**Background**

A specialist maker of arm prostheses sells through dealers, the workshops that fit its hands to wearers. They need a powered five-finger right hand on a display stand, for shop counters and trade fairs. Visitors drive it with their own muscles, through the maker's radio armband. The same hand must also fit a wearer's socket.

**Goals**

- Each finger moves on its own; the thumb moves across the palm and toward the fingers.
- Hold 1 kg at each fingertip and 1.2 kg at the thumb's tip.
- Close from open hand to fist within 1 s, running free.
- Close all four fingers on a 30 mm handle.
- Keep the grip when commands or power stop.
- Survive a visitor who forces a closed finger open with 40 N at its tip, and knocks on the back of an open finger.
- Last an 8-hour fair day at one grip a minute; recharge overnight (12 h) from any USB-C source.
- Cost at most €2,500 to produce, at 400 a year.

**Constraints**

- Wrist as on the existing sockets: 47 mm spigot under a 53 mm collar, four radial M3 screws at 90 degrees, 8 mm below the collar, and a notch midway between two of them for a 2 mm key pin. Only battery, charger and switch may be separate from the hand. Two electrodes plug in at its wrist on a wearer.
- Battery: the socket pack, 7.4 V, 2.2 Ah, 95 x 32 x 14 mm. Draw in a grip: 22 W.
- Adult size: at most 210 mm from collar to middle fingertip, and 95 mm across the palm without the thumb.
- Hand at most 700 g; hand and stand at most 2.5 kg.
- Stand at most 240 mm across, loose on a table. It stays up when the middle of the palm is brushed sideways with 5 N.
- Indoors, dry, 10 to 35 °C, touched by many people.

---

## What each joint has to give

The longest finger sets the drive. Its pad lies 82 mm from the knuckle and 42 mm from the middle joint. If the middle joint bends with the knuckle, at nearly the same rate when open, the lever is 82 + 0.97 x 42 = 123 mm. One kilogram then needs 9.81 N x 0.123 m = 1.21 N m.

The thumb's worst case is the swing with the thumb leaning 60 degrees outward: 11.8 N x 0.084 m = 0.99 N m. Its flexion needs 11.8 x 0.070 = 0.83 N m.

A visitor's 40 N makes 40 x 0.123 = 4.9 N m at a knuckle. That load, not the grip, sizes pins, teeth and bearings.

## Where six motors fit

| Choice | Taken | What loses, and why |
|---|---|---|
| Finger motors | In the palm, behind each knuckle | In the first segment: the drive is 67 mm long. The middle finger's segment is 41 mm, and 66 mm even with all the spare hand length, before the middle joint has any room. |
| Middle joints | Linked to the knuckle | Four more gearmotors add 4 x 26.3 = 105 g and take a 630 g hand past 700 g. |
| Last reduction | Worm | Planetary gears alone run back. At half the motors' 0.84 A, six holding motors draw up to 2.5 A and could empty the pack in 53 minutes. |
| Stand's base | Solid aluminium | The same shape in ABS, even at 240 mm, weighs about 0.56 kg and tips at 4.9 N. |

The knuckles stand 20 to 22 mm apart, so a finger's fork may be 17 mm wide and its drive housing 12.6 mm. That admits a 12 mm gearmotor. The thumb's swing drive lies across the heel of the hand, 0.8 mm clear of the little finger's motor; its flexion drive fills the thumb itself.

## One drive, used six times

The cost aim decides this: six joints share one motor, worm, set of guides and bearing. A 35:1 planetary head turns a single-start worm on a 27-tooth wheel, 945:1 in all.

- Torque: 4 mN m x 35 x 0.81 x 27 x 0.46 = 1.4 N m. The thumb's drives are rated at 1.1 N m, and their bridges limit them to 1.24 N m.
- Speed: 14,500 / 945 = 15.3 rpm, or 92 degrees a second.
- Locking: the lead angle is 4.9 degrees. Friction of 0.1 at rest holds up to 6.1 degrees.
- Thrust under the visitor's 40 N: 4.9 N m / 8.1 mm = 605 N. A 4 x 9 x 4 mm thrust ball bearing carries 640 N at rest.

The gearhead's hexagon floats in the worm, so the gearhead takes no thrust. The wheels are sectors, with teeth only where the worm runs.

## A finger that gives when knocked

The worm can't yield, so the sector doesn't hold the finger rigidly. It pushes a 3 mm cross pin in the first segment to close it, and a 26 N mm spring keeps the pin against the sector. A knock on the back lifts the pin off and folds the finger by up to 40 degrees, or until the pin meets the housing at 76.

A steel link runs from behind the knuckle axle to in front of the middle joint, and turns the tip by 82 degrees while the knuckle turns 73. It pulls with 12 times the fingertip force: 480 N at 40 N.

## A stand that stays up

The base is 212 mm across and weighs about 419 cm³ x 2.7 = 1.13 kg. The nearest tipping line runs 91 mm from the centre, over two of six feet. With 2.04 kg in all, 20 N x 91 / 302 mm = 6 N at mid-palm tips it.

The hollow column holds the pack and charger. Its mouth copies the wearer's socket, so the hand fits either.

## Pieces at 400 a year

| Pieces | Material | Process | What it asks of the shape |
|---|---|---|---|
| Base, wrist ring | Aluminium 6061-T6 | Turned, drilled | Round, holes from the ends or in a jig |
| Chassis, thumb bracket, housings, segments, carrier | Aluminium 7075-T6 | Milled | Open pockets with cutter radii |
| Worm | Steel 42CrMo4 | Turned, hardened, ground | Stepped journals |
| Sectors, wheels, guides, bushes | Phosphor bronze | Turned; wheels hobbed | Open throat for the hob |
| Axles, cross pins, link pins | Stainless 420 | Turned, hardened, ground | Plain steps |
| Links, tip levers | Spring steel 301 | Laser cut, reamed | Flat |
| Tip cores, thumb shell, cowls, battery holder | PA12 | Powder printed | Undercuts allowed |
| Column | ABS | Moulded | Tapered walls, one core, one slide |
| Back shell, palm cover | PC-ABS | Moulded | Parted at the widest line, no slides |
| Soft tips; pads | Silicone; NBR | Rubber moulded | Two-part moulds |

Cost settles the borderline cases. The column is large and plain, and a mould pays. The tip cores come in three shapes, of 800, 400 and 400 a year, so they are printed. One soft tip fits all four fingers.

Gearmotors with encoders, thrust bearings, screws, dowels, switch, battery pack, and the stand's tether with its clamp are bought.

## Leads through a moving thumb

The control board lies over the motors, under the back shell. Each gearmotor has its own six-wire lead to it. The flexion drive's lead crosses both thumb axes in a slack loop, held by tape, a clip, a cowl and a tie.

A power lead and a signal lead go down through a 16 mm hole in the wrist to a port board just below the spigot, where battery, switch and electrodes plug in. Charging goes through a separate board beside the pack, which steps 5 V up for the two cells.

## Building and opening it

Each drive is built into its housing from the motor's end. Sector, link, tip and segment follow, and each finished finger is screwed to the chassis on the wrist ring. Then come the boards, the thumb, the back shell and the palm cover.

On the stand, pack and holder go on the base, the column over them, and the hand on top. Four radial screws and two plugs release the hand. With the covers and the control board off, two screws release a finger. After switching on, each drive homes at 0.3 A on a metal stop.

## Check against the brief

| Target | Verdict |
|---|---|
| Fingers and thumb driven separately | Met: six drives; the armband's radio link is to be tested |
| 1 kg a finger, 1.2 kg thumb | Met in torque, in the gripping direction: 1.4 against 1.21 N m, 1.1 against 0.99. With all four fingers loaded the frame is estimated to bend 0.8 mm and to put 26 N through the control board, which bridges its waist; to be tested |
| Fist within 1 s | To be tested: the fingers take 73 / 92 = 0.8 s, but the thumb's full swing takes 88 / 92 = 0.96 s, before any time to start and stop. At 7 V the swing takes 0.96 x 7.4 / 7 = 1.01 s, so a fist must stop the thumb short of it: 60 degrees take 0.7 s |
| 30 mm handle | Met: closes on 25 mm |
| Grip kept without power | To be tested, at rest and under vibration: the worms lock above a friction of tan 4.9° x cos 20° = 0.08; 0.1 is assumed at rest, 0.07 running. If they creep, they need a smaller lead angle |
| 40 N forcing a finger open | To be tested; margins are thin. The bronze teeth touch at 570 x √(4.9 / 1.4) = 1,070 MPa, and start to yield under the surface at 1.67 x 450 = 750: if the test dents them, they need a harder bronze or more width |
| Knock on an open finger | To be tested; it folds 40 degrees |
| 8 h at a grip a minute | To be tested: about 0.1 A at rest + 3 A x 2 s / 60 s = 0.2 A, or 11 h; less up to a tenth of the charge, kept for opening, 10 h |
| Overnight charge | To be tested: 16.3 Wh / 2.5 W = 6.5 h before losses |
| Wrist, electrodes and pack | Met: 47 mm spigot, 53 mm collar, four M3 screws 8 mm below it, 2 mm key pin midway; two electrodes at J5; pack of 95 x 32 x 14 mm |
| 22 W in a grip | Met while the grip tightens. All six drives at their limit would briefly draw 40 W, or 45 W on a full pack. So once the fingers touch, the controller lets only two tighten at a time, while the worms hold the rest; the grip firms up more slowly. A finger's drive takes up to 0.84 A x 1.57 / 1.4 = 0.94 A, so two and 0.1 A for the electronics draw 1.98 A x 8.4 V = 17 W. Missed on a full pack while all six start and run free: 3 A x 8.4 V = 25 W. The controller must then hold each to (22 / 8.4 - 0.1) / 6 = 0.42 A; to be tested |
| 210 mm long, 95 mm wide | Met: about 185 and 85 |
| Hand 700 g, all 2.5 kg | Met by estimate: 630 g and 2.04 kg |
| 240 mm stand, 5 N at the palm | Met: 212 mm, 6 N |
| Dry indoors, 10 to 35 °C | To be tested at 35 °C, with the boards shut in; the joints have no seals. For many hands, a cleaner that spares PC-ABS and NBR has to be found |
| €2,500 | Not costed. The shared drive, shared soft tip, printed cores and moulded column serve it; quotes are needed before release |

Trade-offs that stay open until the maker agrees:

- A real handshake pulls harder than 6 N, so someone must steady the stand. Untethered, a toppled stand could roll off the table. So a slack steel cable, 150 mm long and 1.5 mm thick to pass under the rim, runs from a hole in the base to a screw clamp on the table's far edge; both come in the box. No part of the stand is more than 450 mm from that hole, so all of it stays within 150 + 450 = 600 mm of the clamp. The table's other edges must be at least that far from the clamp. The cable can't stop a fall over the clamped edge itself, so that edge must stand against a wall. Whether dealers' counters allow this has to be asked.
- There is no slip clutch. Above 42 N on a fingertip the thrust bearing passes its static rating and will run rougher. Near 50 N the cross pin and the link pin's seat come close to yielding.
- Contact is sensed only by motor current.
- The switch is the only stop, and without power the worms keep hold of a trapped finger. Missed: a button that opens all six drives whatever the armband commands. Its place, within reach both on the stand and on a wearer, and its wiring to the control board have to be worked out. The controller refuses to close on a pack below 7 V at rest, so that charge is left to open again. To be tested: that each drive can back out of its hardest grip on the weakest pack allowed.

Not yet in the model that follows:

- Opening button: it holds up release.
- Tether and clamp: only their hole is drawn.

design.py (build123d, millimetres) builds the pieces and their assembly, and ends with product, the parts list, where each made piece names the folder of its shop programs. Its other words: bodies: what moves as one, the first standing still; joins: how the copies of a body hold; joints: a tree, each at 0 in the pose drawn; stops: copies that meet at the end of a range; loops: pins that close a linkage; couples: gears, screws, belts and cables; followers: pushed along until they touch; springs: their two ends; order: each copy with the way it comes from, and how far; show: about six seconds of the product at work; yearly: how many are made in a year; spec: the ratings, loads, sizes and flows of such a product; drives: what moves each axis; tools: tool points with their payload; harnesses: wires and cables with their ends, holds and runs, cut to length; tolerances: datums, sizes and fits that matter, by piece. Part 1 of 3:

FILE: design.py
"""Five-finger myoelectric right hand on its display stand: ten joints, six worm drives."""
import functools
import math
from bisect import bisect
from itertools import accumulate

from build123d import *


UP = (Align.CENTER, Align.CENTER, Align.MIN)
DOWN = (Align.CENTER, Align.CENTER, Align.MAX)

# ---- Stand
FOOT_D, FOOT_H, FOOT_CIRCLE = 20, 2, 95
BASE_R, BASE_H, BASE_RIM = 106, 16, 4.5
BASE_SEAT_R, BASE_STEP = 48.6, 0.8  # the column's rim overhangs its seat, so that the mark of its gate stays free
BASE_PILOT_R, BASE_PILOT_H = 40, 2  # centres the column between its four bosses
TETHER_HOLE = 6  # in the rim below the switch, between two feet; the tether's looped end passes through
COLUMN_H, COLUMN_WALL, DRUM_R, DRUM_H = 232, 2.85, 50, 52
DRAFT = 1  # moulded walls taper to leave their mould
SHUT_OFF = 4  # their lean where the mould's steel shuts on steel
FLARE = [(DRUM_R, DRUM_H), (42, 65), (38.3, 74.5), (34.2, 91), (30.3, 117), (28.3, 142), (27.3, 172), (26.8, 206), (26.5, COLUMN_H)]  # radius, height
NOTCH_W, NOTCH_R, NOTCH_Z, FLAT_R = 18, 42, 43, 49.3  # four vee recesses in the foot, each over a flat
COLUMN_SCREW_R, COLUMN_BOSS_D, BASE_GRIP = 45, 9.6, 9
TIE_R, TIE_Z = 22.8, 160  # where the leads are taped to the wall
BATTERY, BATTERY_FOAM = (32, 14, 95), 4  # two socket cells back to back
HOLDER_WALL, HOLDER_FOOT, HOLDER_SCREWS, HOLDER_TAP = 1.5, (64, 12, 3), [(-27, 0), (27, 0)], (7, 9)
REAR, SWITCH_Z, SWITCH_R = 135, 26, 48.8  # bearing of the switch and of both ports
CHARGER_R, CHARGER_EDGE, CHARGER_HOLES = 24, -22.5, [(-16.5, 0.5), (8.5, -11)]  # the charger board's origin lies so far from the column's axis
CHARGER_OUTLINE = [(-20, 4), (-20, -18), (-7, CHARGER_EDGE), (7, CHARGER_EDGE), (12, -20), (12, 4)]
SHELF_T, SHELF_BOSS, INLET_Z = 2, (7, 5), 10.2  # it lies on two bosses of the battery holder; height of its inlet
LAMP_X, LAMP_Z, LAMP_WINDOW = -8, 9.2, (7, 2.4)  # the charging lamp shines through a notch beside the plug

# ---- Wrist; heights in the hand count from the top of the ring
RING_R, RING_H = 26.5, 2
WRIST_Z = FOOT_H + BASE_H + COLUMN_H + RING_H
SPIGOT_R, SPIGOT_END, SPIGOT_BORE = 23.5, -13.5, 18.5  # 47 mm socket spigot
WRIST_SCREW_Z, WRIST_SCREW_SEAT = -10, 26.6
DECK_R, DECK_Z, WRIST_HOLE = 22, 7, 16
COVER_SCREW_Z, COVER_SCREW_SEAT, COVER_SCREW_ANGLES = 4.3, 24, (-114, -66, 66, 114)
COVER_SCREW_HOLE, WRIST_RECESS = 1.9, (3.3, 8)
CHASSIS_FEET = [((-14, -0.6), (-14, 4.8)), ((14, -0.6), (14, 4.8))]  # screw and dowel of each foot
BRACKET_FOOT = ((-1, 15), (4.5, 15))
WRIST_KEY = (-45, 24.8, -5)  # bearing, tip and height of the pin that lets the hand into the column one way only
FOOT_HOLES, DOWEL_SLIP = (6, 7, 4), 2.03  # depth of thread, tap drill and dowel hole
STANDOFF, STANDOFF_AF = 15, 3.5
PORT_R, PORT_T, PORT_HOLES = 22.5, 1.6, [(-15.5, 0), (15.5, 0), (0, 15.5)]
PORT_ACCESS_D = 6.5  # passes the thumb bracket's screw
PORT_WINDOW, PORT_Z = (13.5, 7.6), -18.2  # passes the 12.35 x 6.5 grip of a USB-C plug

# ---- Drive module; origin on the joint's axle, x along it, y to the palm, z to the fingertip
MODULE, TEETH, SHIFT, WORM_PITCH_D, PRESSURE, BACKLASH = 0.6, 27, 0.25, 7, 20, 0.06
THINNING = 0.2  # the steel thread gives up so much of its thickness to the bronze teeth
LEAD, PITCH_R = math.pi * MODULE, MODULE * TEETH / 2
LEAD_ANGLE = math.degrees(math.atan(MODULE / WORM_PITCH_D))  # 4.9 degrees: the worm locks itself
CENTRES = PITCH_R + SHIFT * MODULE + WORM_PITCH_D / 2
WORM_R, WORM_ROOT = WORM_PITCH_D / 2 + MODULE, WORM_PITCH_D / 2 - 1.25 * MODULE
WHEEL_ROOT, HOB_R, THROAT_R = CENTRES - WORM_R - MODULE / 4, WORM_R + MODULE / 4, WORM_PITCH_D / 2 - MODULE  # the hob copies the worm, with a quarter module more at its tips
THROAT_W = 3.2  # so much of each tooth curves round the worm; its ends run out clear of the thread, and lead the grease in
WORM_Z, WORM_ENDS, JOURNALS = (-5.4, 4), (-12.3, 6.6), (4, 3)
SOCKET_AF, SOCKET_DEPTH, SOCKET_PILOT, SHAFT_AF, SHAFT_L = 2.05, 3, 4.5, 2, 2.8  # the gearhead's hexagon floats in the worm and takes no thrust
SHIM, THRUST_D, THRUST_W, THRUST_WASHER = (8, 0.2), 9, 4, 1.2  # DIN 988 and F4-9M
THRUST_Z = WORM_Z[0] - SHIM[1] - THRUST_W
GLAND_D, GLAND_PITCH, GLAND_L, GLAND_NOSE, GLAND_HOLES = 11, 0.5, 2.8, 0.8, (1.5, 3.6, 1.6)  # the lower guide; diameter, circle and depth of its spanner holes
GLAND_SHOULDER, TAP_LEAD = THRUST_Z + 1, 1.5 * GLAND_PITCH  # the guide's plain rim stands round the bearing, and spans the tap's lead and the room under its tip
RUN, BUSH_PRESS, PIN_PRESS = 0.03, 0.03, 0.02  # running play and interferences; a pressed bush closes in by its own
WHEEL_R, WHEEL_W, RIM_R, HUB_W, HUB_D = 9, 5, 7.2, 8.5, 4.2
MOTOR_D, MOTOR_L, MOTOR_Z, MOTOR_SEAMS, BOOT = 12, 43, -16, (-10, -40), (2.3, 3, 3)
NOSE_L, NOSE_FLAT, SET_SCREW_Z, SET_SCREW_L = 3.4, 5, -14, 6
WORM_BORE, WORM_BORE_TOP, GUIDE_D, GUIDE_BORE_TOP, GUIDE_FLANGE = 9.1, 4.55, 5, 7.3, (6.2, 0.5)
HOUSING_W, SLOT_W, SLOT_STEPS = 12.6, 8.6, [(-4.4, -9.6), (-5.8, -8.7), (-7.4, -7.6)]  # floor and lower end of each step
WINDOW_W, WINDOW_Z, WINDOW_FLOOR = 5.8, (SLOT_STEPS[-1][1], 6.3), -8.3
HOOD_R, HOOD_FRONT, HOOD_BLEND, HOOD_CHEEK = 11.2, 2, 3.2, [(-7.4, 7.3), (-4, 8.7), (1.2, 8.7), (2, 8.4)]  # a knuckle's housing runs on over the teeth, under the segment's collar
HOOD_STEPS, SLOT_TOP, LINK_WAY = [(-3, 9.8), (-4.4, 9.3), (-5.8, 8.7), (-6.6, 7.8), (-7.4, 7)], 5, (-4.4, 6)  # floor and upper end of each step under it; floor and start of the link's slit
LUG_STOP, LUG_WAY, LUG_END, HOME = HOOD_STEPS[0][0], 8.2, 1, 4  # the sector's lug meets a ledge in the hood 4 degrees past open
DOME_R, DOME_Z, EAR_R, SHOULDER_R = HOUSING_W / 2, 2.7, 4.6, -SLOT_STEPS[-1][0]
DOME_FLAT = 8.2  # a knuckle's dome is milled down to pass under the shell
TAIL_Y, TAIL_START, TAIL_END, TAIL_SCREWS = (-5.4, 0.6), -11, -27, (-18.5, -24.5)
AXLE_D, AXLE_HEAD, AXLE_TAP, END_PLAY = 3, (5, 0.6), (3.6, 4.4), 0.05  # the screw seats on the axle's end, not on the fork
AXLE_SEAT = 1.4  # so much of an axle, under its head, is pressed into the fork: it can't turn with its screw
EAR_BUSH_D, EAR_BUSH_FLANGE = 4.5, (6, 0.55)
PIN_D = 2
PIN_SEAT = PIN_D - PIN_PRESS
CROSS_PIN_D, CROSS_PIN_SLIP, CROSS_PIN_HEAD = AXLE_D, 0.01, (4.2, 0.5)  # it bends with 310 MPa at peak torque
DRIVE_R, DRIVE_ANGLE, OVERRUN = 6.25, 30, 3  # the cross pin meets a shoulder of the ears 3 degrees past each end of its range
FREE_TRAVEL = 40  # a finger folds so far against its spring, or to the shoulder, while the sector stands still
SPRING_WIRE, SPRING_R, SPRING_PITCH, SPRING_TURN, SPRING_PRELOAD = 0.7, 4.25, 0.74, 1120, 58  # music wire: 26 N mm, against 11 of the finger's weight; the folded coil stays free on its arbor
SPRING_LEGS, SPRING_BEND, SPRING_HOOK, SPRING_HOLE = (2.5, 1), 1, (CROSS_PIN_D + SPRING_WIRE) / 2, 1
ARBOR_D, ARBOR_TOP, WELL_R, WELL_FLOOR = 7.2, HUB_W / 2 - 0.2, 5.8, 1.15  # the spring's well in the sector

# ---- Fingers
FORK_W, FORK_GAP, FORK_END, CHEEK_R = 17, 13.8, 10.5, 5.5
SEGMENT_W, SEGMENT_PALM, CHANNEL_W, CHANNEL_FLOOR = 15.6, 6, 9, -5
TIP_GAP, TIP_EAR_R, TIP_NOTCH, TIP_POCKET = 12.6, 4.5, 4, 8.5
SEGMENT_BACK = (-10, -7.7, -7.1)  # at the collar, behind it and at the middle joint
SEGMENTS = {"Long": 41, "Short": 34}
LINK_PIN, TIP_PIN = (5.4, -32), (4.8, 62)  # radius and angle of the link's pins in housing and tip
LINK_T, LINK_W, LINK_EYE, LINK_BOW, LINK_X = 1.5, 2.4, 2.4, 0.8, -4.2  # its eye fills the gap between the ear and the sector's plain side
LINK_PIN_D, LINK_SEAT_D, LINK_PIN_HEAD = 2.5, 4, (4.6, 0.4)  # the link pulls with 12 times the force on the fingertip
LEVER_T, LEVER_X, LEVER_R, LEVER_EYE = 3, LINK_X + LINK_T + 0.1, 3.6, 2.4
CORE_PINS = [(0, 7), (0, 11.5)]
BUSH_D, TIP_W, TIP_HUB_R = 4, 12.2, 5.5
HEEL_NOTCH = (LEVER_X + LEVER_T - LINK_X + 0.3, -0.8)  # width and top of the notch where the lever's slot opens in the back of a tip
TIPS = {"Long": (3.6, 34.5, 33), "Ring": (0.8, 24.5, 20), "Little": (0.8, 19.5, 20)}  # y, z and lean of the fixed bend
SOFT_TIP = [(0, 6.4, -5.8, 6.4), (5, 6.4, -5.4, 6.4), (10, 6.2, -5, 6), (14, 5.6, -4.4, 5), (17, 4.2, -3.3, 3.3), (18.5, 2.3, -1.9, 1.6), (19, 0.8, -0.8, 0.4)]  # z, half width, back, front
NAIL = ((-5.6, 3), (-3.1, 17))  # y and z of the ends of the flat on a tip's back
PEG = [[(-1, 3.6, -3, 3), (4, 3.6, -3, 3)], [(4, 4.1, -3.5, 3.5), (13, 3, -2, 2)]]  # neck and barb, over which a soft tip is pushed
PAD_W, PAD_T, PAD_START = 13, 2, 12
FINGERS = {  # knuckle, fan, first segment, tip
    "index": ((-31, -1, 90.5), -0.5, "Short", "Long"),
    "middle": ((-11, -1, 93), 0, "Long", "Long"),
    "ring": ((9.5, 0.5, 91), 0.5, "Long", "Ring"),
    "little": ((31.5, 6, 84), 2, "Short", "Little"),
}
KNUCKLE_RANGE = 73  # the link turns the tip by 82: all four fingers close on a handle of 25, index and little finger on one of 20

# ---- Thumb
SWING_AT, CARRIER_L, THUMB_LEAN = (-20, 18.8, 30), 22, 28  # the swing motor crosses the little finger's 0.8 clear
SWING_RANGE, FLEX_RANGE = 88, (-32, 25)
CARRIER_WEB, COWL_SCREW_X, COWL_SCREW_Z = (9.7, 14), -3.2, 11.85
COWL_R, COWL_WALL, COWL_EDGE = 12.8, 1.2, 5
COWL_RIBS, COWL_RIB_T, COWL_PLAY = [(-FORK_W / 2, 2.8, -1), (-4.5, 7, CARRIER_L)], 2, 0.05  # x and y of the free corner, and z, of the ribs that keep a cowl from turning on its screw
THUMB = [(-3, 9, -19.3, 0), (4, 11.8, -20.6, 3), (14, 13, -21.5, 4.2), (26, 12, -22.2, 3.6), (38, 10.8, -22.6, 0.8), (50, 10.4, -22.2, -1), (62, 9.8, -20.6, -1.2)]
THUMB_TIP = [(0, *THUMB[-1][1:]), (4, 9.1, -19.4, -1.3), (8, 7.9, -17.6, -2), (12, 5.8, -15, -3.7), (14.3, 3.2, -12.3, -5.9), (15, 1, -10, -8)]
THUMB_NAIL = ((-20, 2), (-14.2, 12.5))
THUMB_PEG = [[(-1, 6.1, -16.5, -4.1), (3, 6.1, -16.5, -4.1)], [(3, 6.6, -17, -3.6), (10, 4.2, -13.6, -5.4)]]
THUMB_SCREW_Y, THUMB_RELIEF = 3.2, 40
LEAD_D, CLIP, CLIP_AT = 2.1, (3.2, 4.6, 4), (-3.1, 19)  # the flexion motor's lead, squeezed; its clip, and the clip's y and z
COWL_GRIP = Plane((9.4, 9.4, 10), z_dir=(1, -1, -2))  # where the front cowl grips that lead
BRACKET_X, BRACKET_T, BRACKET_TOP, BRACKET_TOE, BRACKET_FACE = (-5, 8), 3.5, 38, (11, 17), (12.5, 33.5)

# ---- Palm
CHASSIS_BACK, CHASSIS_WAIST, CHASSIS_FACE, CHASSIS_TOE, CHASSIS_HIGH = -4.4, -0.4, 4.1, 7.6, 9.3  # y of its faces
CHASSIS_OUTLINE = [(-19, 7), (-9, 7), (-9, 17), (-16.5, 22), (-16.5, 46), (16, 46), (16, 22), (9, 17), (9, 7), (19, 7), (24, 18), (24, 50), (35.5, 56), (35.5, 72),
                   (22, 72), (17, 78), (-36.5, 78), (-36.5, 60), (-25, 46), (-25, 18)]
WAIST_Z, HIGH_CORNER = (16, 48), (18, 52)
RIB_X, RIB_BACK, RIB_TOP = (17.5, 25), -8, 56
BOARD_T, BOARD_HOLES = 1, [(-14, 14), (14, 14), (-0.5, 57.5)]
BOARD_OUTLINE = [(-17, 10), (17.7, 10), (17.7, 54), (10, 61), (-21, 61), (-21, 15)]
SHELL_SCREWS, SHELL_SCREW_Y = [(-21, 68), (-0.5, 68)], 7.6
SHELL_WALL, LAP, LAP_Z, SEAM, SEAM_GAP = 2, 1.5, (17, 71), CHASSIS_FACE, 0.1  # the covers meet at their widest line, in a lap
SKIN_DRAFT, WRIST_GAP, LEAST_DRAFT = 3, 0.1, 0.7
PALM = [  # control net of the skin: z; thumb's side, y where it turns in, and corner; crown; crease, y where the bevel ends, and little finger's side; palm and its fullness; slope; height of the raised field
    (-0.5, -26, -10, (-18.3, -18.7), -26.5, (18.2, -18.6), -10, 25.7, 26.9, 1.7, 0, 0),
    (5, -30.6, -11.5, (-22.7, -19.5), -26.6, (24, -20.5), -11, 33.2, 27.2, 1.9, 0, 0),
    (12, -35, -11.5, (-26.3, -22), -27.4, (31, -22), -10, 41, 27.4, 2.1, 0, 0),
    (19, -37.5, -12.7, (-28.8, -24.3), -28.4, (32.5, -24.5), -9, 43.6, 27.5, 2.2, 0, 0),
    (22, -38.2, -13.3, (-29.5, -25), -28.7, (32.5, -25.1), -8.6, 44.1, 27.5, 2.3, 0, 0),
    (23.5, -38.5, -13.6, (-29.8, -25.3), -28.8, (32.5, -25.3), -8.4, 44.2, 27.5, 2.3, 0, 1.6),
    (26, -39, -14, (-30.3, -25.7), -28.8, (32.5, -25.3), -8.3, 44.3, 27.5, 2.3, 0, 1.5),
    (29, -39.5, -14.4, (-30.8, -26), -28.7, (32.5, -25), -8.2, 44.3, 27.4, 2.3, 0.1, 1.4),
    (35, -40.1, -15, (-31.5, -26.2), -28.2, (32.7, -24.4), -8, 44.3, 27.2, 2.3, 0.3, 1.2),
    (46, -40.5, -15, (-32.2, -25.8), -27.2, (33.5, -22.7), -7.5, 44, 25.5, 2.3, 0.6, 0.7),
    (58, -41, -15, (-33.2, -24.6), -25.3, (34.5, -19.5), -6.5, 43.5, 22, 2.4, 0.8, 0.1),
    (68, -41.2, -15, (-34.4, -23.4), -23.9, (35.2, -16.8), -6, 43, 18.5, 2.5, 1, 0),
    (77, -41.1, -14.5, (-35, -22.2), -22.6, (35.8, -15), -5.5, 42.5, 15.5, 2.6, 1, 0),
    (83, -40.8, -12, (-35.4, -21), -21.7, (36.2, -13.8), -4.5, 41.8, 14, 2.8, 1, 0),
    (88, -40.5, -8, (-35.8, -20), -21, (36.6, -13), -1.5, 41.3, 14, 2.8, 1, 0),
]
PALM_RUN_OUT = [(90, -5, 0.5), (92, -3, 1.5), (95, -1, 2), (102, 1, 2)]  # z, and y where each side turns in: from here on the fingers' opening cuts the skin away
ARCH, KNUCKLE_SLOPE, FIELD = 7.5, 4, (5, 18)  # the little finger's edge lies nearer the palm, and lower; first and last line of the net in the raised field
BUMP = [  # the net over a knuckle, from its axle: crest (y, z), shoulder and flank (x, y, z), valley (y, z); how far the flank follows the valley, and the row the back of the hand
    ((-21.5, -13), (3.8, -21.5, -13.3), (7, -21.5, -13.7), (-21.5, -14), 0.8, 1),
    ((-21.2, -5), (4, -21.1, -6), (6.7, -20.6, -8.2), (-20.6, -9), 0.8, 0.9),
    ((-20.8, 1.5), (5.9, -19.2, 1.2), (8.4, -14.6, -4.6), (-16, -7), 0.45, 0.3),
    ((-19.4, 8.9), (6.15, -17.7, 8), (8.5, -12.2, 0.2), (-13, -6.6), 0.15, 0),
    ((-14, 10.2), (6.15, -13.5, 9.6), (8.5, -10, 1.3), (-10, -6.3), 0.1, 0),
    ((-7.5, 9.5), (6.15, -7.5, 9.5), (8.6, -6.5, 1.8), (-6, -5.8), 0.1, 0),
    ((-4, 10.8), (6.15, -4, 10.3), (8.6, -3.5, 4), (-2, -2), 0.1, 0),
]
VALLEY_DROP = (-1.5, 1, 0.5)  # of each valley's rows, under the line between its two axles
CHEEK_WAY = [(0, 0, CHEEK_R + 0.6), (40, -8, 1), (40, 45, 1), (-9.5, 45, 2), (-6.4, 3.7, 2)]  # y, z and radius of the corners of the room in which a first segment swings
DECKS = {-1: [(-32, -8.6), (30, -7.8)], 1: [(-32, -5.9), (30, -10.2)]}  # y and z of the underside of the wall that closes each cover below the fingers
VALLEY_WALL, WRIST_BORE, WRIST_PAD = (0, 1.2, -2.4), (25, 2.4), 9  # from a valley's floor to its underside; radius and height of the land at the wrist; round its screws
EASED, EASED_R = [((-38, -16, 34), 0.4), ((17, -25, 46), 0.15)], 12  # the wall thins by this share beside the index finger's motor and over a socket
DOME_GAP, SHELL_BOSS, NOTCH_WALL = 0.2, (6, 17), 1.4  # round a housing; diameter and cored depth of a boss; beside the thumb's cowl
CORING, CORING_L = [[(1.2, -0.6, -7)], [(-1.3, -0.6, -8.5), (1.3, -0.3, -8.5)], [(-1.2, -0.6, -7.5)], [(-1.1, -1.4, -7)]], 9  # each bump's hollow is repeated aside, to thin the walls under the valleys
NOTCH_EDGE = [(-60, 9), (-16, 9), (-12, 20), (0, 20)]  # x and y of that wall's free edge, which clears the swing housing
GUARD_R, GUARD_T, GUARD_W, GUARD_FOOT, GUARD_ROOT, GUARD_LIP = 8.2, 1.2, 10.4, 4.3, -7.9, HOOD_FRONT + 0.5  # hoods over the wheels and cross pins on the palm's side
PALM_FLAT, PALM_LEAN, PALM_PAD = (2, 17.6, 60), 17, (54, 26, 5)
PALM_PAD_RISE = 4

# ---- Screws: head diameter and height
CAP = {1.6: (3, 1.6), 2: (3.8, 2), 3: (5.5, 3), 4: (7, 4)}
SINK_D = 5.6  # ISO 10642 M2.5


# ================================================================ places
def polar(radius, angle):
    """y and z of a point about a joint's axle."""
    return radius * math.sin(math.radians(angle)), radius * math.cos(math.radians(angle))


HAND = Pos(0, 0, WRIST_Z)
COLUMN = Pos(0, 0, FOOT_H + BASE_H)
KNUCKLES = [Pos(at) * Rot(0, fan, 0) for at, fan, _, _ in FINGERS.values()]
SWING = Plane(SWING_AT, x_dir=(0, 0, 1), z_dir=(-1, 0, 0)).location
FLEX = Pos(SWING_AT) * Pos(-CARRIER_L, 0, 0) * Rot(0, -THUMB_LEAN, 0) * Plane((0, 0, 0), x_dir=(0, 1, 0), z_dir=(0, 0, -1)).location
FLEX_ANGLE = 90 - THUMB_LEAN  # where the carrier's cross pin stands in the thumb's module
PALM_PLANE = Plane(Pos(PALM_FLAT) * Rot(PALM_LEAN - 90, 0, 0))


def radial(angle, radius, z):
    """A place on a round wall, with z pointing outward and x level."""
    return Rot(0, 0, angle) * Plane((radius, 0, z), x_dir=(0, 1, 0), z_dir=(1, 0, 0)).location


def across(x, y=0, z=0, way=1):
    """A place whose z points along +x or -x."""
    return Pos(x, y, z) * Rot(0, 90 * way, 0)


def facing(x, y, z, way=1):
    """A place whose z points along +y or -y."""
    return Pos(x, y, z) * Rot(-90 * way, 0, 0)


# ================================================================ sketches and tools
def block(xs, ys, zs):
    return Solid.make_box(xs[1] - xs[0], ys[1] - ys[0], zs[1] - zs[0], Plane((xs[0], ys[0], zs[0])))


def wide(width):
    return -width / 2, width / 2


def rod(place, d, start, end):
    return Solid.make_cylinder(d / 2, end - start, Plane(place).offset(start))


def cone(place, d, depth):
    """A 90 degree countersink or lead-in, d across at the place and narrowing below it."""
    return Solid.make_cone(d / 2 - depth, d / 2, depth, Plane(place).offset(-depth))


def half_section(points):
    """The sketch of a turned piece from radii and heights."""
    return Face(Wire.make_polygon([(r, 0, z) for r, z in points]))


def belt(circles):
    """The sketch that a belt round these circles (u, v, radius) encloses; they are listed anticlockwise."""
    spans = []
    for (u0, v0, r0), (u1, v1, r1) in zip(circles, circles[1:] + circles[:1]):
        spans.append(math.atan2(v1 - v0, u1 - u0) - math.acos((r0 - r1) / math.hypot(u1 - u0, v1 - v0)))
    rim = lambda c, a: (c[0] + c[2] * math.cos(a), c[1] + c[2] * math.sin(a))
    edges = []
    for k, c in enumerate(circles):
        a, b = spans[k - 1], spans[k]
        edges.append(Edge.make_three_point_arc(rim(c, a), rim(c, a + (b - a) % math.tau / 2), rim(c, b)))
        edges.append(Edge.make_line(rim(c, b), rim(circles[(k + 1) % len(circles)], b)))
    return Face(Wire(edges))


def pocket(width, zs, y, radius, x=0):
    """The sketch of a milled pocket on its floor at y."""
    face = Face.make_rect(width, zs[1] - zs[0], Plane(facing(x, y, sum(zs) / 2)))
    return face.fillet_2d(radius, face.vertices())


def oval_points(x0, x1, back, mid, front, fullness, count):
    """Points round a section: fullness 2 is an ellipse and 4 nearly square, for the back and the front half."""
    for k in range(count):
        a = math.tau * (k + 0.5) / count + math.pi / 2
        c, s = math.cos(a), math.sin(a)
        n = fullness[s > 0]
        r = (abs(c) ** n + abs(s) ** n) ** (-1 / n)
        yield (x0 + x1) / 2 + (x1 - x0) / 2 * r * c, mid + (front - mid if s > 0 else mid - back) * r * s


def closed(points):
    points = [Vector(p) for p in points]
    return Face(Wire([Edge.make_spline(points, periodic=True, parameters=list(range(len(points) + 1)))]))


def oval(z, half, back, front, fullness=2.5, place=Pos()):
    """The sketch of a digit's section."""
    return place * closed((x, y, z) for x, y in oval_points(-half, half, back, (back + front) / 2, front, (fullness, fullness), 20))


# ================================================================ stand
def base_section():
    top, crown = BASE_H + BASE_PILOT_H, BASE_H - BASE_STEP
    with BuildSketch(Plane.XZ) as section:
        with BuildLine():
            Polyline((DRUM_R + 2, crown), (BASE_SEAT_R + BASE_STEP, crown), (BASE_SEAT_R, BASE_H), (BASE_PILOT_R, BASE_H), (BASE_PILOT_R, top - 0.6),
                     (BASE_PILOT_R - 0.6, top), (0, top), (0, 0), (BASE_R - 0.5, 0), (BASE_R, 0.5), (BASE_R, BASE_RIM))
            TangentArc((DRUM_R + 2, crown), (BASE_R, BASE_RIM), tangent=(1, -0.08))
        make_face()
        fillet(section.vertices().group_by(Axis.X)[-1].sort_by(Axis.Y)[-1], 1)
    return section.sketch


def make_base():
    with BuildPart() as base:
        revolve(base_section(), Axis.Z)
        with Locations(Rot(180, 0, 0)), PolarLocations(COLUMN_SCREW_R, 4):
            CounterBoreHole(4.5 / 2, 4, BASE_H - BASE_GRIP, BASE_H)
        with Locations((0, 0, BASE_H + BASE_PILOT_H)), Locations(*HOLDER_SCREWS):  # M3 for the battery holder
            Hole(3 / 2, HOLDER_TAP[0])
            Hole(2.5 / 2, HOLDER_TAP[1])
        with Locations(Rot(0, 0, REAR) * Pos(FOOT_CIRCLE, 0, 0)):
            Cylinder(TETHER_HOLE / 2, BASE_H, align=UP, mode=Mode.SUBTRACT)
    return base.part


def drafted(height, draft=DRAFT):
    return height * math.tan(math.radians(draft))


def column_section(wall):
    """Half section of the column, or of the room inside it."""
    flare = [(r - wall, 0, z - wall * 0.3 * (z < 80)) for r, z in FLARE]
    ends = [flare[-1], (0, 0, COLUMN_H), (0, 0, 0), (DRUM_R + drafted(DRUM_H) - wall, 0, 0), flare[0]]
    return Face(Wire([Edge.make_spline([Vector(p) for p in flare]), *(Edge.make_line(a, b) for a, b in zip(ends, ends[1:]))]))


def column_body(wall):
    tip, reach = NOTCH_R - wall * 1.25, 16
    half = reach * NOTCH_W / 2 / (DRUM_R - 1 - NOTCH_R)
    with BuildPart() as body:
        revolve(column_section(wall), Axis.Z)
        with BuildSketch(Plane.XY.offset(NOTCH_Z - wall)), PolarLocations(tip, 4):
            Polygon((0, 0), (reach, -half), (reach, half), align=None)
        extrude(amount=40, taper=-DRAFT, mode=Mode.SUBTRACT)
        with PolarLocations(FLAT_R - wall, 4), Locations(Pos(0, 0, NOTCH_Z - wall) * Rot(0, -DRAFT, 0)):
            Box(5, 2 * NOTCH_W, 2 * DRUM_H, align=(Align.MIN, Align.CENTER, Align.CENTER), mode=Mode.SUBTRACT)
    return body.part


def column_room():
    """What the mould's core forms: the hollow, less four cored bosses for the M4 inserts."""
    height = NOTCH_Z - COLUMN_WALL
    with BuildPart() as room:
        add(column_body(COLUMN_WALL))
        with PolarLocations(COLUMN_SCREW_R, 4):
            Cone(COLUMN_BOSS_D / 2, COLUMN_BOSS_D / 2 + 0.4, height, align=UP, mode=Mode.SUBTRACT)
            Cylinder(5 / 2, 9, align=UP)
            with Locations((0, 0, 9)):
                Cone(5 / 2, 5 / 2 - drafted(height - 9), height - 9, align=UP)
    return room.part


def column_openings():  # formed by the mould's slide
    switch = Plane(radial(REAR, SWITCH_R, SWITCH_Z))
    with BuildPart() as rear:
        with BuildSketch(switch):
            RectangleRounded(23, 17, 1)
        extrude(amount=40)
        with BuildSketch(switch):  # 19.2 x 12.9 rocker switch cut-out
            Rectangle(19.2, 12.9)
        extrude(amount=-6)
        with BuildSketch(Plane(radial(REAR, SPIGOT_BORE, COLUMN_H + RING_H + PORT_Z))):
            RectangleRounded(*PORT_WINDOW, 2.5)
        extrude(amount=70, taper=-1)
        with BuildSketch(Plane(radial(REAR, NOTCH_R, INLET_Z))):
            RectangleRounded(*PORT_WINDOW, 2.5)
        extrude(amount=40, taper=-1)
        with BuildSketch(Plane(radial(REAR, NOTCH_R, LAMP_Z))), Locations((LAMP_X + 1.5, 0)):
            SlotOverall(*LAMP_WINDOW)
        extrude(amount=40, taper=-1)
    return rear.part


COLUMN_HOLES = [radial(90 * k, WRIST_SCREW_SEAT, COLUMN_H + RING_H + WRIST_SCREW_Z) for k in range(4)]


def column_mouth():
    """The lead-in for the wrist's spigot, and the notch for its key pin."""
    angle, tip, z = WRIST_KEY
    with BuildPart() as mouth:
        add(cone(Pos(0, 0, COLUMN_H), 2 * (RING_R - COLUMN_WALL) + 1.2, 1))
        with BuildSketch(Rot(0, 0, angle) * Pos(tip + 0.5, 0, COLUMN_H)):
            Rectangle(3, PIN_D + 0.7, align=(Align.MAX, Align.CENTER))
        extrude(amount=z + RING_H - PIN_D, taper=SHUT_OFF)
    return mouth.part


def make_column():
    with BuildPart() as column:
        add(column_body(0))
        for tool in [column_room(), column_mouth(), column_openings(), *(rod(place, 3.4, -4, 1) for place in COLUMN_HOLES)]:
            add(tool, mode=Mode.SUBTRACT)
    return column.part


CHARGER_BOARD = Rot(0, 0, REAR + 90) * Pos(0, -CHARGER_R, SHELF_BOSS[1])
SHELF_POSTS = [CHARGER_BOARD * Pos(*at) for at in CHARGER_HOLES]


def make_battery_holder():  # an open frame that presses the pack on to its foam pad, with a shelf for the charger
    length, width, thick = HOLDER_FOOT
    height, room = BATTERY_FOAM + BATTERY[2], [size + 0.6 for size in BATTERY[:2]]
    with BuildPart() as holder:
        extrude(belt([(place.position.X, place.position.Y, SHELF_BOSS[0] / 2 + 0.3) for place in (Pos(), *SHELF_POSTS)]), SHELF_T, dir=(0, 0, 1))
        with Locations(*SHELF_POSTS):  # seats of the M2 inserts
            Cylinder(SHELF_BOSS[0] / 2, SHELF_BOSS[1], align=DOWN)
            Hole(3 / 2)
        with BuildSketch():
            SlotOverall(length, width)
            with Locations(*HOLDER_SCREWS):
                Circle(3.4 / 2, mode=Mode.SUBTRACT)
        extrude(amount=thick)
        with BuildSketch():
            RectangleRounded(room[0] + 2 * HOLDER_WALL, room[1] + 2 * HOLDER_WALL, 2 + HOLDER_WALL)
        extrude(amount=height + thick)
        with BuildSketch():
            RectangleRounded(*room, 2)
        extrude(amount=height, mode=Mode.SUBTRACT)
        with BuildSketch(Plane.XZ), Locations((0, height / 2)):
            RectangleRounded(BATTERY[0] - 4, height - 10, 4)
        extrude(amount=BATTERY[1], both=True, mode=Mode.SUBTRACT)
        with BuildSketch(Plane.XY.offset(height)):  # the leads and their plugs pass here
            RectangleRounded(BATTERY[0] - 10, BATTERY[1] - 3, 2)
        extrude(amount=thick, mode=Mode.SUBTRACT)
    return holder.part


def make_battery_pad():  # drawn at its free thickness; the pack squeezes it by a third
    with BuildPart() as pad:
        with BuildSketch():
            RectangleRounded(BATTERY[0] - 2, BATTERY[1] - 2, 2)
        extrude(amount=1.5 * BATTERY_FOAM)
    return pad.part


# ================================================================ wrist and frame
WRIST_OUTSIDE = [(DECK_R - 0.5, DECK_Z), (DECK_R, DECK_Z - 0.5), (DECK_R, 0), (RING_R - 0.5, 0), (RING_R, -0.5), (RING_R, -RING_H),
                 (SPIGOT_R, -RING_H), (SPIGOT_R, SPIGOT_END + 0.8), (SPIGOT_R - 0.8, SPIGOT_END)]
PORT_BOARD = Pos(0, 0, -STANDOFF) * Rot(0, 0, REAR - 90) * Rot(180, 0, 0)
PORT_POSTS = [tuple((PORT_BOARD * Pos(x, y)).position)[:2] for x, y in PORT_HOLES]
PORT_ACCESS = tuple(round(v, 2) for v in (PORT_BOARD.inverse() * Pos(*BRACKET_FOOT[0])).position)[:2]


def make_wrist_ring():
    with BuildPart() as ring:
        revolve(half_section([*WRIST_OUTSIDE, (SPIGOT_BORE, SPIGOT_END), (SPIGOT_BORE, 0), (WRIST_HOLE / 2, 0), (WRIST_HOLE / 2, DECK_Z)]), Axis.Z)
        add(cone(Pos(0, 0, DECK_Z), WRIST_HOLE + 2, 1.5), mode=Mode.SUBTRACT)
        with Locations(*(screw for screw, _ in [*CHASSIS_FEET, BRACKET_FOOT])):
            Cylinder(3.4 / 2, DECK_Z, align=UP, mode=Mode.SUBTRACT)
        with Locations(*(dowel for _, dowel in [*CHASSIS_FEET, BRACKET_FOOT])):
            Cylinder(PIN_SEAT / 2, DECK_Z, align=UP, mode=Mode.SUBTRACT)
        with Locations(*PORT_POSTS):  # M2 for the standoffs
            Cylinder(1, DECK_Z, align=UP, mode=Mode.SUBTRACT)
        for k in range(4):  # M3 for the socket
            add(rod(radial(90 * k, SPIGOT_R, WRIST_SCREW_Z), 3, -6, 1), mode=Mode.SUBTRACT)
        add(rod(radial(*WRIST_KEY), PIN_SEAT, -8, 0), mode=Mode.SUBTRACT)
        for angle in COVER_SCREW_ANGLES:  # M1.6 for the covers
            mouth = radial(angle, DECK_R, COVER_SCREW_Z)
            add([rod(mouth, 1.6, -4, 1), rod(mouth, 1.25, -5, -4)], mode=Mode.SUBTRACT)
    return ring.part


def seat_sketches():
    """The seat of each knuckle housing's tail in the chassis."""
    return [k * pocket(HOUSING_W + 0.06, (TAIL_END - 2.2, 0), TAIL_Y[1], 2.2) for k in KNUCKLES]


def relief_sketch():
    """Room for the little finger's gearmotor, which lies nearer the palm."""
    return KNUCKLES[3] * pocket(20, (MOTOR_Z - MOTOR_L - 4, 0), TAIL_Y[0], 2.2, x=10 - HOUSING_W / 2 - 0.03)


def tail_screw_places():
    return [k * facing(0, face - k.position.Y, z) for k, face in zip(KNUCKLES, [CHASSIS_FACE] * 3 + [CHASSIS_HIGH]) for z in TAIL_SCREWS]


def make_chassis():
    with BuildPart() as chassis:
        with BuildSketch(Plane.XZ.offset(-CHASSIS_BACK)) as outline:
            Polygon(*CHASSIS_OUTLINE, align=None)
            fillet(outline.vertices().filter_by(lambda v: v.Y > DECK_Z), 3.2)
        extrude(amount=CHASSIS_HIGH - CHASSIS_BACK, dir=(0, 1, 0))
        with BuildSketch(Plane.XZ.offset(-CHASSIS_BACK)):  # ribs, between the gearmotors
            add(outline.sketch_local)
            Rectangle(2 * RIB_X[1], 2 * RIB_TOP, mode=Mode.INTERSECT)
            Rectangle(2 * RIB_X[0], 2 * RIB_TOP, mode=Mode.SUBTRACT)
        extrude(amount=CHASSIS_BACK - RIB_BACK, dir=(0, -1, 0))
        with BuildSketch(Plane.XZ.offset(-CHASSIS_FACE)):  # palm face, but for the little finger's step
            with Locations((0, WAIST_Z[1] + 20)):
                Rectangle(100, 42)
            with Locations(HIGH_CORNER):
                RectangleRounded(40, 40, 3, align=(Align.MIN, Align.MIN), mode=Mode.SUBTRACT)
        extrude(amount=10, dir=(0, 1, 0), mode=Mode.SUBTRACT)
        add(block(wide(100), (CHASSIS_WAIST, 20), WAIST_Z), mode=Mode.SUBTRACT)  # the swing drive crosses here
        add(block(wide(100), (CHASSIS_TOE, 20), (0, WAIST_Z[0])), mode=Mode.SUBTRACT)
        for sketch in [*seat_sketches(), relief_sketch()]:
            extrude(sketch, 20, dir=(0, -1, 0), mode=Mode.SUBTRACT)
        for place in tail_screw_places():
            add([rod(place, 2.7, -6, 0), cone(place, SINK_D, 2)], mode=Mode.SUBTRACT)
        for holes, d in ((SHELL_SCREWS, 2.4), (BOARD_HOLES[2:], 2)):
            add([rod(facing(x, CHASSIS_BACK, z), d, 0, 20) for x, z in holes], mode=Mode.SUBTRACT)
        for x, z in BOARD_HOLES[:2]:
            add(rod(facing(x, CHASSIS_BACK, z), 2, 0, 20), mode=Mode.SUBTRACT)
        for screw, dowel in CHASSIS_FEET:
            add(foot_holes(screw, dowel), mode=Mode.SUBTRACT)
    return chassis.part


def foot_holes(screw, dowel):
    """An M3 thread and a dowel hole in a foot that stands on the wrist ring."""
    return [rod(Pos(*screw, DECK_Z), 3, 0, FOOT_HOLES[0]), rod(Pos(*screw, DECK_Z), 2.5, *FOOT_HOLES[:2]), rod(Pos(*dowel, DECK_Z), DOWEL_SLIP, 0, FOOT_HOLES[2])]


def make_thumb_bracket():
    seat = SWING_AT[1] + TAIL_Y[1]
    low, high = (SWING_AT[2] + side for side in wide(HOUSING_W + 0.06))
    with BuildPart() as bracket:
        with BuildSketch(Plane.YZ.offset(BRACKET_X[0])) as outline:
            Polygon((BRACKET_TOE[0], DECK_Z), (seat, DECK_Z), *((seat + BRACKET_T, z) for z in BRACKET_FACE), (seat + 2, BRACKET_TOP), (seat - 1, BRACKET_TOP), (seat - 1, BRACKET_TOE[1]), BRACKET_TOE, align=None)
            fillet(outline.vertices().sort_by_distance((seat - 1, BRACKET_TOE[1]))[0], 3.2)
        extrude(amount=BRACKET_X[1] - BRACKET_X[0])
        add(block(wide(40), (seat - 2, seat), (low, high)), mode=Mode.SUBTRACT)  # seat of the swing housing's tail
        for z in TAIL_SCREWS:
            place = SWING * facing(0, TAIL_Y[1] + BRACKET_T, z)
            add([rod(place, 2.7, -6, 0), cone(place, SINK_D, 2)], mode=Mode.SUBTRACT)
        add(foot_holes(*BRACKET_FOOT), mode=Mode.SUBTRACT)
    return bracket.part


# ================================================================ drive module
WORM_AXIS = Pos(0, -CENTRES, 0)
WHEEL_PLACE = Plane((0, 0, 0), x_dir=(0, -1, 0), z_dir=(1, 0, 0)).location


def housing_side(travel, hooded):
    """The housing seen along its axle: dome, ear with a stop shoulder at each end of the cross pin's way, and tail."""
    stops = DRIVE_ANGLE - OVERRUN, DRIVE_ANGLE + travel + OVERRUN
    with BuildSketch() as side:
        Circle(SHOULDER_R)
        if hooded:
            crown = DOME_Z + DOME_R + 0.04
            Polygon((-CENTRES, 0), (HOOD_FRONT, 0), *HOOD_CHEEK[::-1], (-SHOULDER_R, crown), (-CENTRES, crown), align=None)
        Polygon((0, 0), *(polar(15, angle) for angle in stops[::-1]), align=None, mode=Mode.SUBTRACT)
        for angle, play in zip(stops, (-0.1, 0.1)):
            with Locations(Rot(0, 0, 90 - angle) * Pos(EAR_R + 5, play)):
                SlotOverall(10, CROSS_PIN_D + 0.2, mode=Mode.SUBTRACT)
        Circle(EAR_R + 0.02)
        with Locations((-CENTRES, DOME_Z)):
            Circle(DOME_R + 0.02)
        Polygon((-CENTRES - DOME_R - 1, DOME_Z), (-CENTRES - DOME_R - 1, MOTOR_Z), (TAIL_Y[0], MOTOR_Z), (TAIL_Y[0], TAIL_END), (TAIL_Y[1], TAIL_END),
                (TAIL_Y[1], TAIL_START), polar(SHOULDER_R - 0.05, 142), (0, 0), align=None)
        if hooded:  # the flat runs out up the hood
            height = DOME_FLAT + HOOD_BLEND
            with Locations((-math.sqrt((HOOD_R + HOOD_BLEND) ** 2 - height ** 2) - DOME_R, height)):
                SlotCenterToCenter(2 * DOME_R, 2 * HOOD_BLEND, mode=Mode.SUBTRACT)
    return Plane.YZ * side.sketch


def worm_barrel():
    """The rounded back of the housing, which ends in a dome."""
    with BuildPart() as barrel:
        with BuildSketch(Plane.XZ.offset(CENTRES)):
            with BuildLine():
                Polyline((0, DOME_Z + DOME_R), (0, MOTOR_Z), (DOME_R, MOTOR_Z), (DOME_R, DOME_Z))
                RadiusArc((DOME_R, DOME_Z), (0, DOME_Z + DOME_R), -DOME_R)
            make_face()
        revolve(axis=Axis((0, -CENTRES, 0), (0, 0, -1)), revolution_arc=180)
    return barrel.part


def hood_sketch():
    with BuildSketch() as hood:
        Circle(HOOD_R)
        Rectangle(2 * CENTRES, DOME_FLAT, align=(Align.MAX, Align.MIN))
        fillet(hood.vertices().sort_by_distance((-SHOULDER_R, DOME_FLAT))[0], HOOD_BLEND)
        with Locations((-SHOULDER_R, 0)):
            Rectangle(SHOULDER_R + HOOD_FRONT, 2 * HOOD_R, align=Align.MIN, mode=Mode.INTERSECT)
    return Plane.YZ * hood.sketch


def wheel_pockets(hooded):
    """The floors of the room for the wheel; a hood is milled out in steps, and keeps the ledge for the sector's lug."""
    floors = [pocket(SLOT_W, (end, SLOT_TOP if hooded else 15), floor, 1.6) for floor, end in SLOT_STEPS] + [pocket(WINDOW_W, WINDOW_Z, WINDOW_FLOOR, 1.6)]
    if hooded:
        floors += [pocket((SLOT_W + WINDOW_W) / 2, (0, end), floor, 1.6, (WINDOW_W - SLOT_W) / 4) for floor, end in HOOD_STEPS] + [pocket(SLOT_W, (0, LUG_WAY), LUG_STOP, 1.6)]
    return floors


def link_slit():
    floor, start = LINK_WAY
    return pocket((SLOT_W - WHEEL_W) / 2, (start, HOOD_R + 2), floor, 0.8, -(SLOT_W + WHEEL_W) / 4)


def housing(travel, hooded):
    with BuildPart() as part:
        add(worm_barrel())
        extrude(part.faces().filter_by(Plane.XZ), CENTRES - SHOULDER_R, dir=(0, 1, 0))
        add(block(wide(HOUSING_W), (-SHOULDER_R, 8), (TAIL_END, 10)))
        extrude(housing_side(travel, hooded), HOUSING_W, both=True, mode=Mode.INTERSECT)
        if hooded:
            add(block(wide(SLOT_W), wide(30), (SHOULDER_R - 0.2, 15)) & extrude(hood_sketch(), SLOT_W, both=True, mode=Mode.PRIVATE))
        for floor in wheel_pockets(hooded) + [link_slit()] * hooded:
            extrude(floor, 20, mode=Mode.SUBTRACT)
        for d, top in ((GLAND_D, GLAND_SHOULDER - TAP_LEAD), (GLAND_D - GLAND_PITCH, GLAND_SHOULDER), (WORM_BORE, WORM_BORE_TOP), (GUIDE_D, GUIDE_BORE_TOP)):
            add(rod(WORM_AXIS, d, MOTOR_Z, top), mode=Mode.SUBTRACT)
        add(rod(across(0), EAR_BUSH_D, -10, 10), mode=Mode.SUBTRACT)
        add([cone(across(way * HOUSING_W / 2, way=way), EAR_BUSH_D + 0.6, 0.5) for way in (1, -1)], mode=Mode.SUBTRACT)
        add([rod(facing(0, 0, z), 2.5, -8, 5) for z in (SET_SCREW_Z, *TAIL_SCREWS)], mode=Mode.SUBTRACT)
    return part.part


LINK_SEAT = across(-HOUSING_W / 2, *polar(*LINK_PIN), -1)


def make_knuckle_housing():
    with BuildPart() as part:
        add(housing(KNUCKLE_RANGE, True))
        add(rod(LINK_SEAT, LINK_SEAT_D, -3, 0), mode=Mode.SUBTRACT)
    return part.part


def make_thumb_housing():
    return housing(SWING_RANGE, False)


WORM_JOURNALS = JOURNALS[0] - RUN, JOURNALS[1] - RUN - BUSH_PRESS
WORM_BLANK = [(WORM_JOURNALS[0] / 2 - 0.2, WORM_ENDS[0]), (WORM_JOURNALS[0] / 2, WORM_ENDS[0] + 0.3), (WORM_JOURNALS[0] / 2, WORM_Z[0]), (WORM_R - 0.4, WORM_Z[0]), (WORM_R, WORM_Z[0] + 0.4),
              (WORM_R, WORM_Z[1]), (WORM_JOURNALS[1] / 2, WORM_Z[1]), (WORM_JOURNALS[1] / 2, WORM_ENDS[1] - 0.3), (WORM_JOURNALS[1] / 2 - 0.3, WORM_ENDS[1])]


def groove_width(radius):
    return LEAD / 2 + THINNING + 2 * (radius - WORM_PITCH_D / 2) * math.tan(math.radians(PRESSURE))


def make_worm():  # one start, right hand
    rim = WORM_R + 0.2
    with BuildPart() as groove:
        section = half_section([(WORM_ROOT, -groove_width(WORM_ROOT) / 2), (rim, -groove_width(rim) / 2), (rim, groove_width(rim) / 2), (WORM_ROOT, groove_width(WORM_ROOT) / 2)])
        sweep(section, Edge.make_helix(LEAD, LEAD, WORM_PITCH_D / 2), is_frenet=True)
    with BuildPart() as worm:
        revolve(half_section([(0, WORM_ENDS[0]), *WORM_BLANK, (0, WORM_ENDS[1])]), Axis.Z)
        for turn in range(-4, 3):
            add(Pos(0, 0, turn * LEAD) * Rot(0, 0, 90) * groove.part, mode=Mode.SUBTRACT)
        mouth = Pos(0, 0, WORM_ENDS[0]) * Rot(180, 0, 0)
        with BuildSketch(mouth):  # a closed socket, which leaves the journal round
            RegularPolygon(SOCKET_AF / 2, 6, major_radius=False)
        extrude(amount=-SOCKET_DEPTH, mode=Mode.SUBTRACT)
        add([rod(mouth, SOCKET_AF, -SOCKET_PILOT, 0), cone(mouth, SOCKET_AF + 0.6, 0.5)], mode=Mode.SUBTRACT)
    return worm.part


UPPER_GUIDE = [(GUIDE_D / 2 - 0.2, WORM_ENDS[1]), ((GUIDE_D + BUSH_PRESS) / 2, WORM_ENDS[1] - 0.4), ((GUIDE_D + BUSH_PRESS) / 2, WORM_BORE_TOP),
               (GUIDE_FLANGE[0] / 2, WORM_BORE_TOP), (GUIDE_FLANGE[0] / 2, WORM_BORE_TOP - GUIDE_FLANGE[1])]
LOWER_GUIDE = [(GLAND_D / 2 - 0.35, GLAND_SHOULDER), (GLAND_D / 2 - 0.35, THRUST_Z - GLAND_NOSE + 0.3), (GLAND_D / 2, THRUST_Z - GLAND_NOSE - 0.05), (GLAND_D / 2, THRUST_Z - GLAND_L)]
SPANNER_HOLES = [Pos(side * GLAND_HOLES[1], 0, THRUST_Z - GLAND_L) * Rot(180, 0, 0) for side in (1, -1)]

EAR_BUSH = [(EAR_BUSH_D / 2 - 0.15, (HOUSING_W - SLOT_W) / 2), ((EAR_BUSH_D + BUSH_PRESS) / 2, (HOUSING_W - SLOT_W) / 2 - 0.3), ((EAR_BUSH_D + BUSH_PRESS) / 2, 0),
            (EAR_BUSH_FLANGE[0] / 2, 0), (EAR_BUSH_FLANGE[0] / 2, -EAR_BUSH_FLANGE[1])]
TIP_BUSH = [(BUSH_D / 2 - 0.15, TIP_GAP / 2 - 0.05), ((BUSH_D + BUSH_PRESS) / 2, TIP_GAP / 2 - 0.45), ((BUSH_D + BUSH_PRESS) / 2, 0.05 - TIP_GAP / 2)]


def sleeve(outside, bore):
    with BuildPart() as bush:
        revolve(half_section([(bore / 2, outside[0][1]), *outside, (bore / 2, outside[-1][1])]), Axis.Z)
    return bush.part


def make_upper_guide():  # takes the worm's thrust in opening
    return sleeve(UPPER_GUIDE, JOURNALS[1])


def make_lower_guide():  # M11 x 0.5, screwed tight against its own shoulder; it carries the thrust bearing
    with BuildPart() as guide:
        add(sleeve(LOWER_GUIDE, JOURNALS[0]))
        add(rod(Pos(), WORM_BORE, THRUST_Z, GLAND_SHOULDER), mode=Mode.SUBTRACT)
        add([rod(place, GLAND_HOLES[0], -GLAND_HOLES[2], 0) for place in SPANNER_HOLES], mode=Mode.SUBTRACT)
    return guide.part


def make_knuckle_bush():  # each pair is sized in line once it is pressed; 30 N across a fingertip presses it with 31 MPa
    return sleeve(EAR_BUSH, AXLE_D)


def make_tip_bush():
    return sleeve(TIP_BUSH, AXLE_D)


def root_rise(z):
    return HOB_R - math.sqrt(HOB_R ** 2 - z ** 2)


def gap_sketch(z):
    """The gap that the worm's thread rolls out of the wheel, z from the wheel's middle; u counts from the wheel's axis."""
    wrap = max(-THROAT_W / 2, min(z, THROAT_W / 2))

    def flank(u, side):
        radius = math.hypot(CENTRES - u, wrap)
        return MODULE / 2 * math.asin(wrap / radius) + (z - wrap) * MODULE / WORM_PITCH_D + side * (LEAD - groove_width(radius) + BACKLASH) / 2

    def rolled(u, side, touching=True):
        along = touching * (PITCH_R - u) * 0.001 / (flank(u + 0.001, side) - flank(u, side))
        return Vector(u, along, z).rotate(Axis.Z, math.degrees((flank(u, side) - along) / PITCH_R))

    floor, low, high = WHEEL_ROOT + root_rise(wrap), CENTRES - math.sqrt(WORM_R ** 2 - wrap ** 2), CENTRES - WORM_ROOT
    left, right = ([rolled(floor, side, False), *(rolled(u, side) for u in (low, (low + high) / 2, high))] for side in (-1, 1))
    return Face(Wire([Edge.make_line(*left[:2]), Edge.make_three_point_arc(*left[1:]), Edge.make_line(left[3], right[3]),
                      Edge.make_three_point_arc(*right[:0:-1]), Edge.make_line(right[1], right[0]), Edge.make_line(right[0], left[0])]))


def gap_angles(travel):
    """A wheel has teeth only where the worm runs; they stay behind the axle, away from what the hand holds."""
    return [360 / TEETH * (k + 0.5) for k in range(-2, round((travel + OVERRUN) * TEETH / 360) + 2)]


def rim_sketch(travel):
    with BuildSketch() as rim:
        Circle(WHEEL_R + 1)
        Polygon((0, 0), *(polar(2 * WHEEL_R, 90 - angle) for angle in gap_angles(travel)), align=None, mode=Mode.INTERSECT)
        Circle(RIM_R)
    return rim.sketch


def wheel_hub(arbor):
    return [(HUB_D / 2, HUB_W / 2), *[(HUB_D / 2, ARBOR_TOP), (arbor / 2, ARBOR_TOP)] * (arbor > HUB_D), (arbor / 2, WHEEL_W / 2), (WHEEL_R, WHEEL_W / 2),
            (WHEEL_R, -WHEEL_W / 2), (HUB_D / 2, -WHEEL_W / 2), (HUB_D / 2, -HUB_W / 2)]


def pin_way_sketch(travel):
    """The notch in a wheel's rim in which the cross pin lies, and may run ahead by travel."""
    first, floor = -90 - DRIVE_ANGLE, DRIVE_R - CROSS_PIN_D / 2 - 0.15
    with BuildSketch() as way:
        for angle in {first, first - travel}:
            with Locations(Rot(0, 0, angle) * Pos(floor + 3, 0)):
                SlotOverall(6, CROSS_PIN_D + 0.02)
        if travel:
            with BuildLine():
                inner = CenterArc((0, 0), floor, first - travel, travel)
                outer = CenterArc((0, 0), WHEEL_R + 2, first - travel, travel)
                Line(inner @ 0, outer @ 0)
                Line(inner @ 1, outer @ 1)
            make_face()
    return way.sketch


def lug_sketch():
    """The stop on a sector's side; at home its face lies flat on the housing's ledge."""
    with BuildSketch() as lug:
        Circle(RIM_R)
        Circle(WELL_R, mode=Mode.SUBTRACT)
        with Locations(Rot(0, 0, -HOME) * Pos(-LUG_END, 0)):
            Rectangle(LUG_END - LUG_STOP, WHEEL_R, align=(Align.MIN, Align.MAX), mode=Mode.INTERSECT)
    return lug.sketch


SPRING_PLACE = Pos(0, 0, WELL_FLOOR + SPRING_WIRE / 2 + 0.05) * Rot(0, 0, SPRING_TURN - 90 - DRIVE_ANGLE)
SPRING_ANCHOR = SPRING_PLACE * Pos(SPRING_R, SPRING_BEND - 0.15)


def worm_wheel(travel, free):
    """Throated teeth wrap 54 degrees of the worm and bear along lines: 570 MPa at the rated 1.4 N m.
    Hard-drawn CuSn8 yields at 450 MPa; one tooth alone reaches that at 7 N m, and two share the load."""
    with BuildPart() as gap:
        loft([gap_sketch(k * THROAT_W / 4) for k in range(-2, 3)])
        for side in (1, -1):
            loft([gap_sketch(side * z) for z in (THROAT_W / 2, WHEEL_W / 2 + 0.1)])
    with BuildPart() as wheel:
        revolve(half_section([(0, HUB_W / 2), *wheel_hub(ARBOR_D if free else HUB_D), (0, -HUB_W / 2)]), Axis.Z)
        Torus(CENTRES, THROAT_R, mode=Mode.SUBTRACT)
        extrude(rim_sketch(travel), HUB_W, both=True, mode=Mode.INTERSECT)
        add([Rot(0, 0, angle) * gap.part for angle in gap_angles(travel)], mode=Mode.SUBTRACT)
        Hole(AXLE_D / 2)
        extrude(pin_way_sketch(free), HUB_W, both=True, mode=Mode.SUBTRACT)
        if free:
            with BuildSketch(Plane.XY.offset(WELL_FLOOR)):
                Circle(WELL_R)
                Circle(ARBOR_D / 2, mode=Mode.SUBTRACT)
            extrude(amount=WHEEL_W, mode=Mode.SUBTRACT)
            extrude(Pos(0, 0, WHEEL_W / 2) * lug_sketch(), ARBOR_TOP - WHEEL_W / 2)
            add(rod(SPRING_ANCHOR, SPRING_HOLE, -HUB_W, 0), mode=Mode.SUBTRACT)
    return wheel.part


def make_finger_sector():
    return worm_wheel(KNUCKLE_RANGE, FREE_TRAVEL)


def make_thumb_wheel():  # drives both ways
    return worm_wheel(SWING_RANGE, 0)


KNUCKLE_AXLE, MIDDLE_AXLE = (FORK_W, AXLE_D - RUN, AXLE_HEAD), (SEGMENT_W, AXLE_D - RUN - BUSH_PRESS, AXLE_HEAD)
CROSS_PIN = (FORK_W, CROSS_PIN_D - CROSS_PIN_SLIP, CROSS_PIN_HEAD)


def axle_outside(width, d, head):
    r, seat, end = d / 2, (AXLE_D + PIN_PRESS) / 2, width / 2 + END_PLAY
    return [(r - 0.15, end), (r, end - 0.3), (r, AXLE_SEAT + 0.1 - width / 2), (seat, AXLE_SEAT - width / 2), (seat, -width / 2),
            (head[0] / 2, -width / 2), (head[0] / 2, -width / 2 - head[1])]


def axle(width, d, head):
    """A headed pin with an M1.6 thread in its end."""
    outside = axle_outside(width, d, head)
    with BuildPart() as pin:
        revolve(half_section([(0, outside[0][1]), *outside, (0, outside[-1][1])]), Axis.Z)
        with Locations((0, 0, outside[0][1])):
            Hole(1.6 / 2, AXLE_TAP[0])
            Hole(1.25 / 2, AXLE_TAP[1])
    return pin.part


def make_knuckle_axle():
    return axle(*KNUCKLE_AXLE)


def make_middle_axle():
    return axle(*MIDDLE_AXLE)


def make_cross_pin():  # right through both cheeks: pressed in up to its head, and kept there by a screw in its end
    return axle(*CROSS_PIN)


EAR_T, LINK_PIN_L = (HOUSING_W - SLOT_W) / 2, (HOUSING_W - WHEEL_W) / 2 - 0.1
LINK_STUD = [(LINK_PIN_D / 2 - 0.15, LINK_PIN_L), (LINK_PIN_D / 2, LINK_PIN_L - 0.2), (LINK_PIN_D / 2, EAR_T), (LINK_SEAT_D / 2 - 0.06, EAR_T), ((LINK_SEAT_D + PIN_PRESS) / 2, EAR_T - 0.1),
             ((LINK_SEAT_D + PIN_PRESS) / 2, 0), (LINK_PIN_HEAD[0] / 2, 0), (LINK_PIN_HEAD[0] / 2, -LINK_PIN_HEAD[1])]


def make_link_pin():  # a stud with a broad seat in the housing's ear; the segment's cheek shuts its head in
    with BuildPart() as pin:
        revolve(half_section([(0, LINK_STUD[0][1]), *LINK_STUD, (0, LINK_STUD[-1][1])]), Axis.Z)
    return pin.part
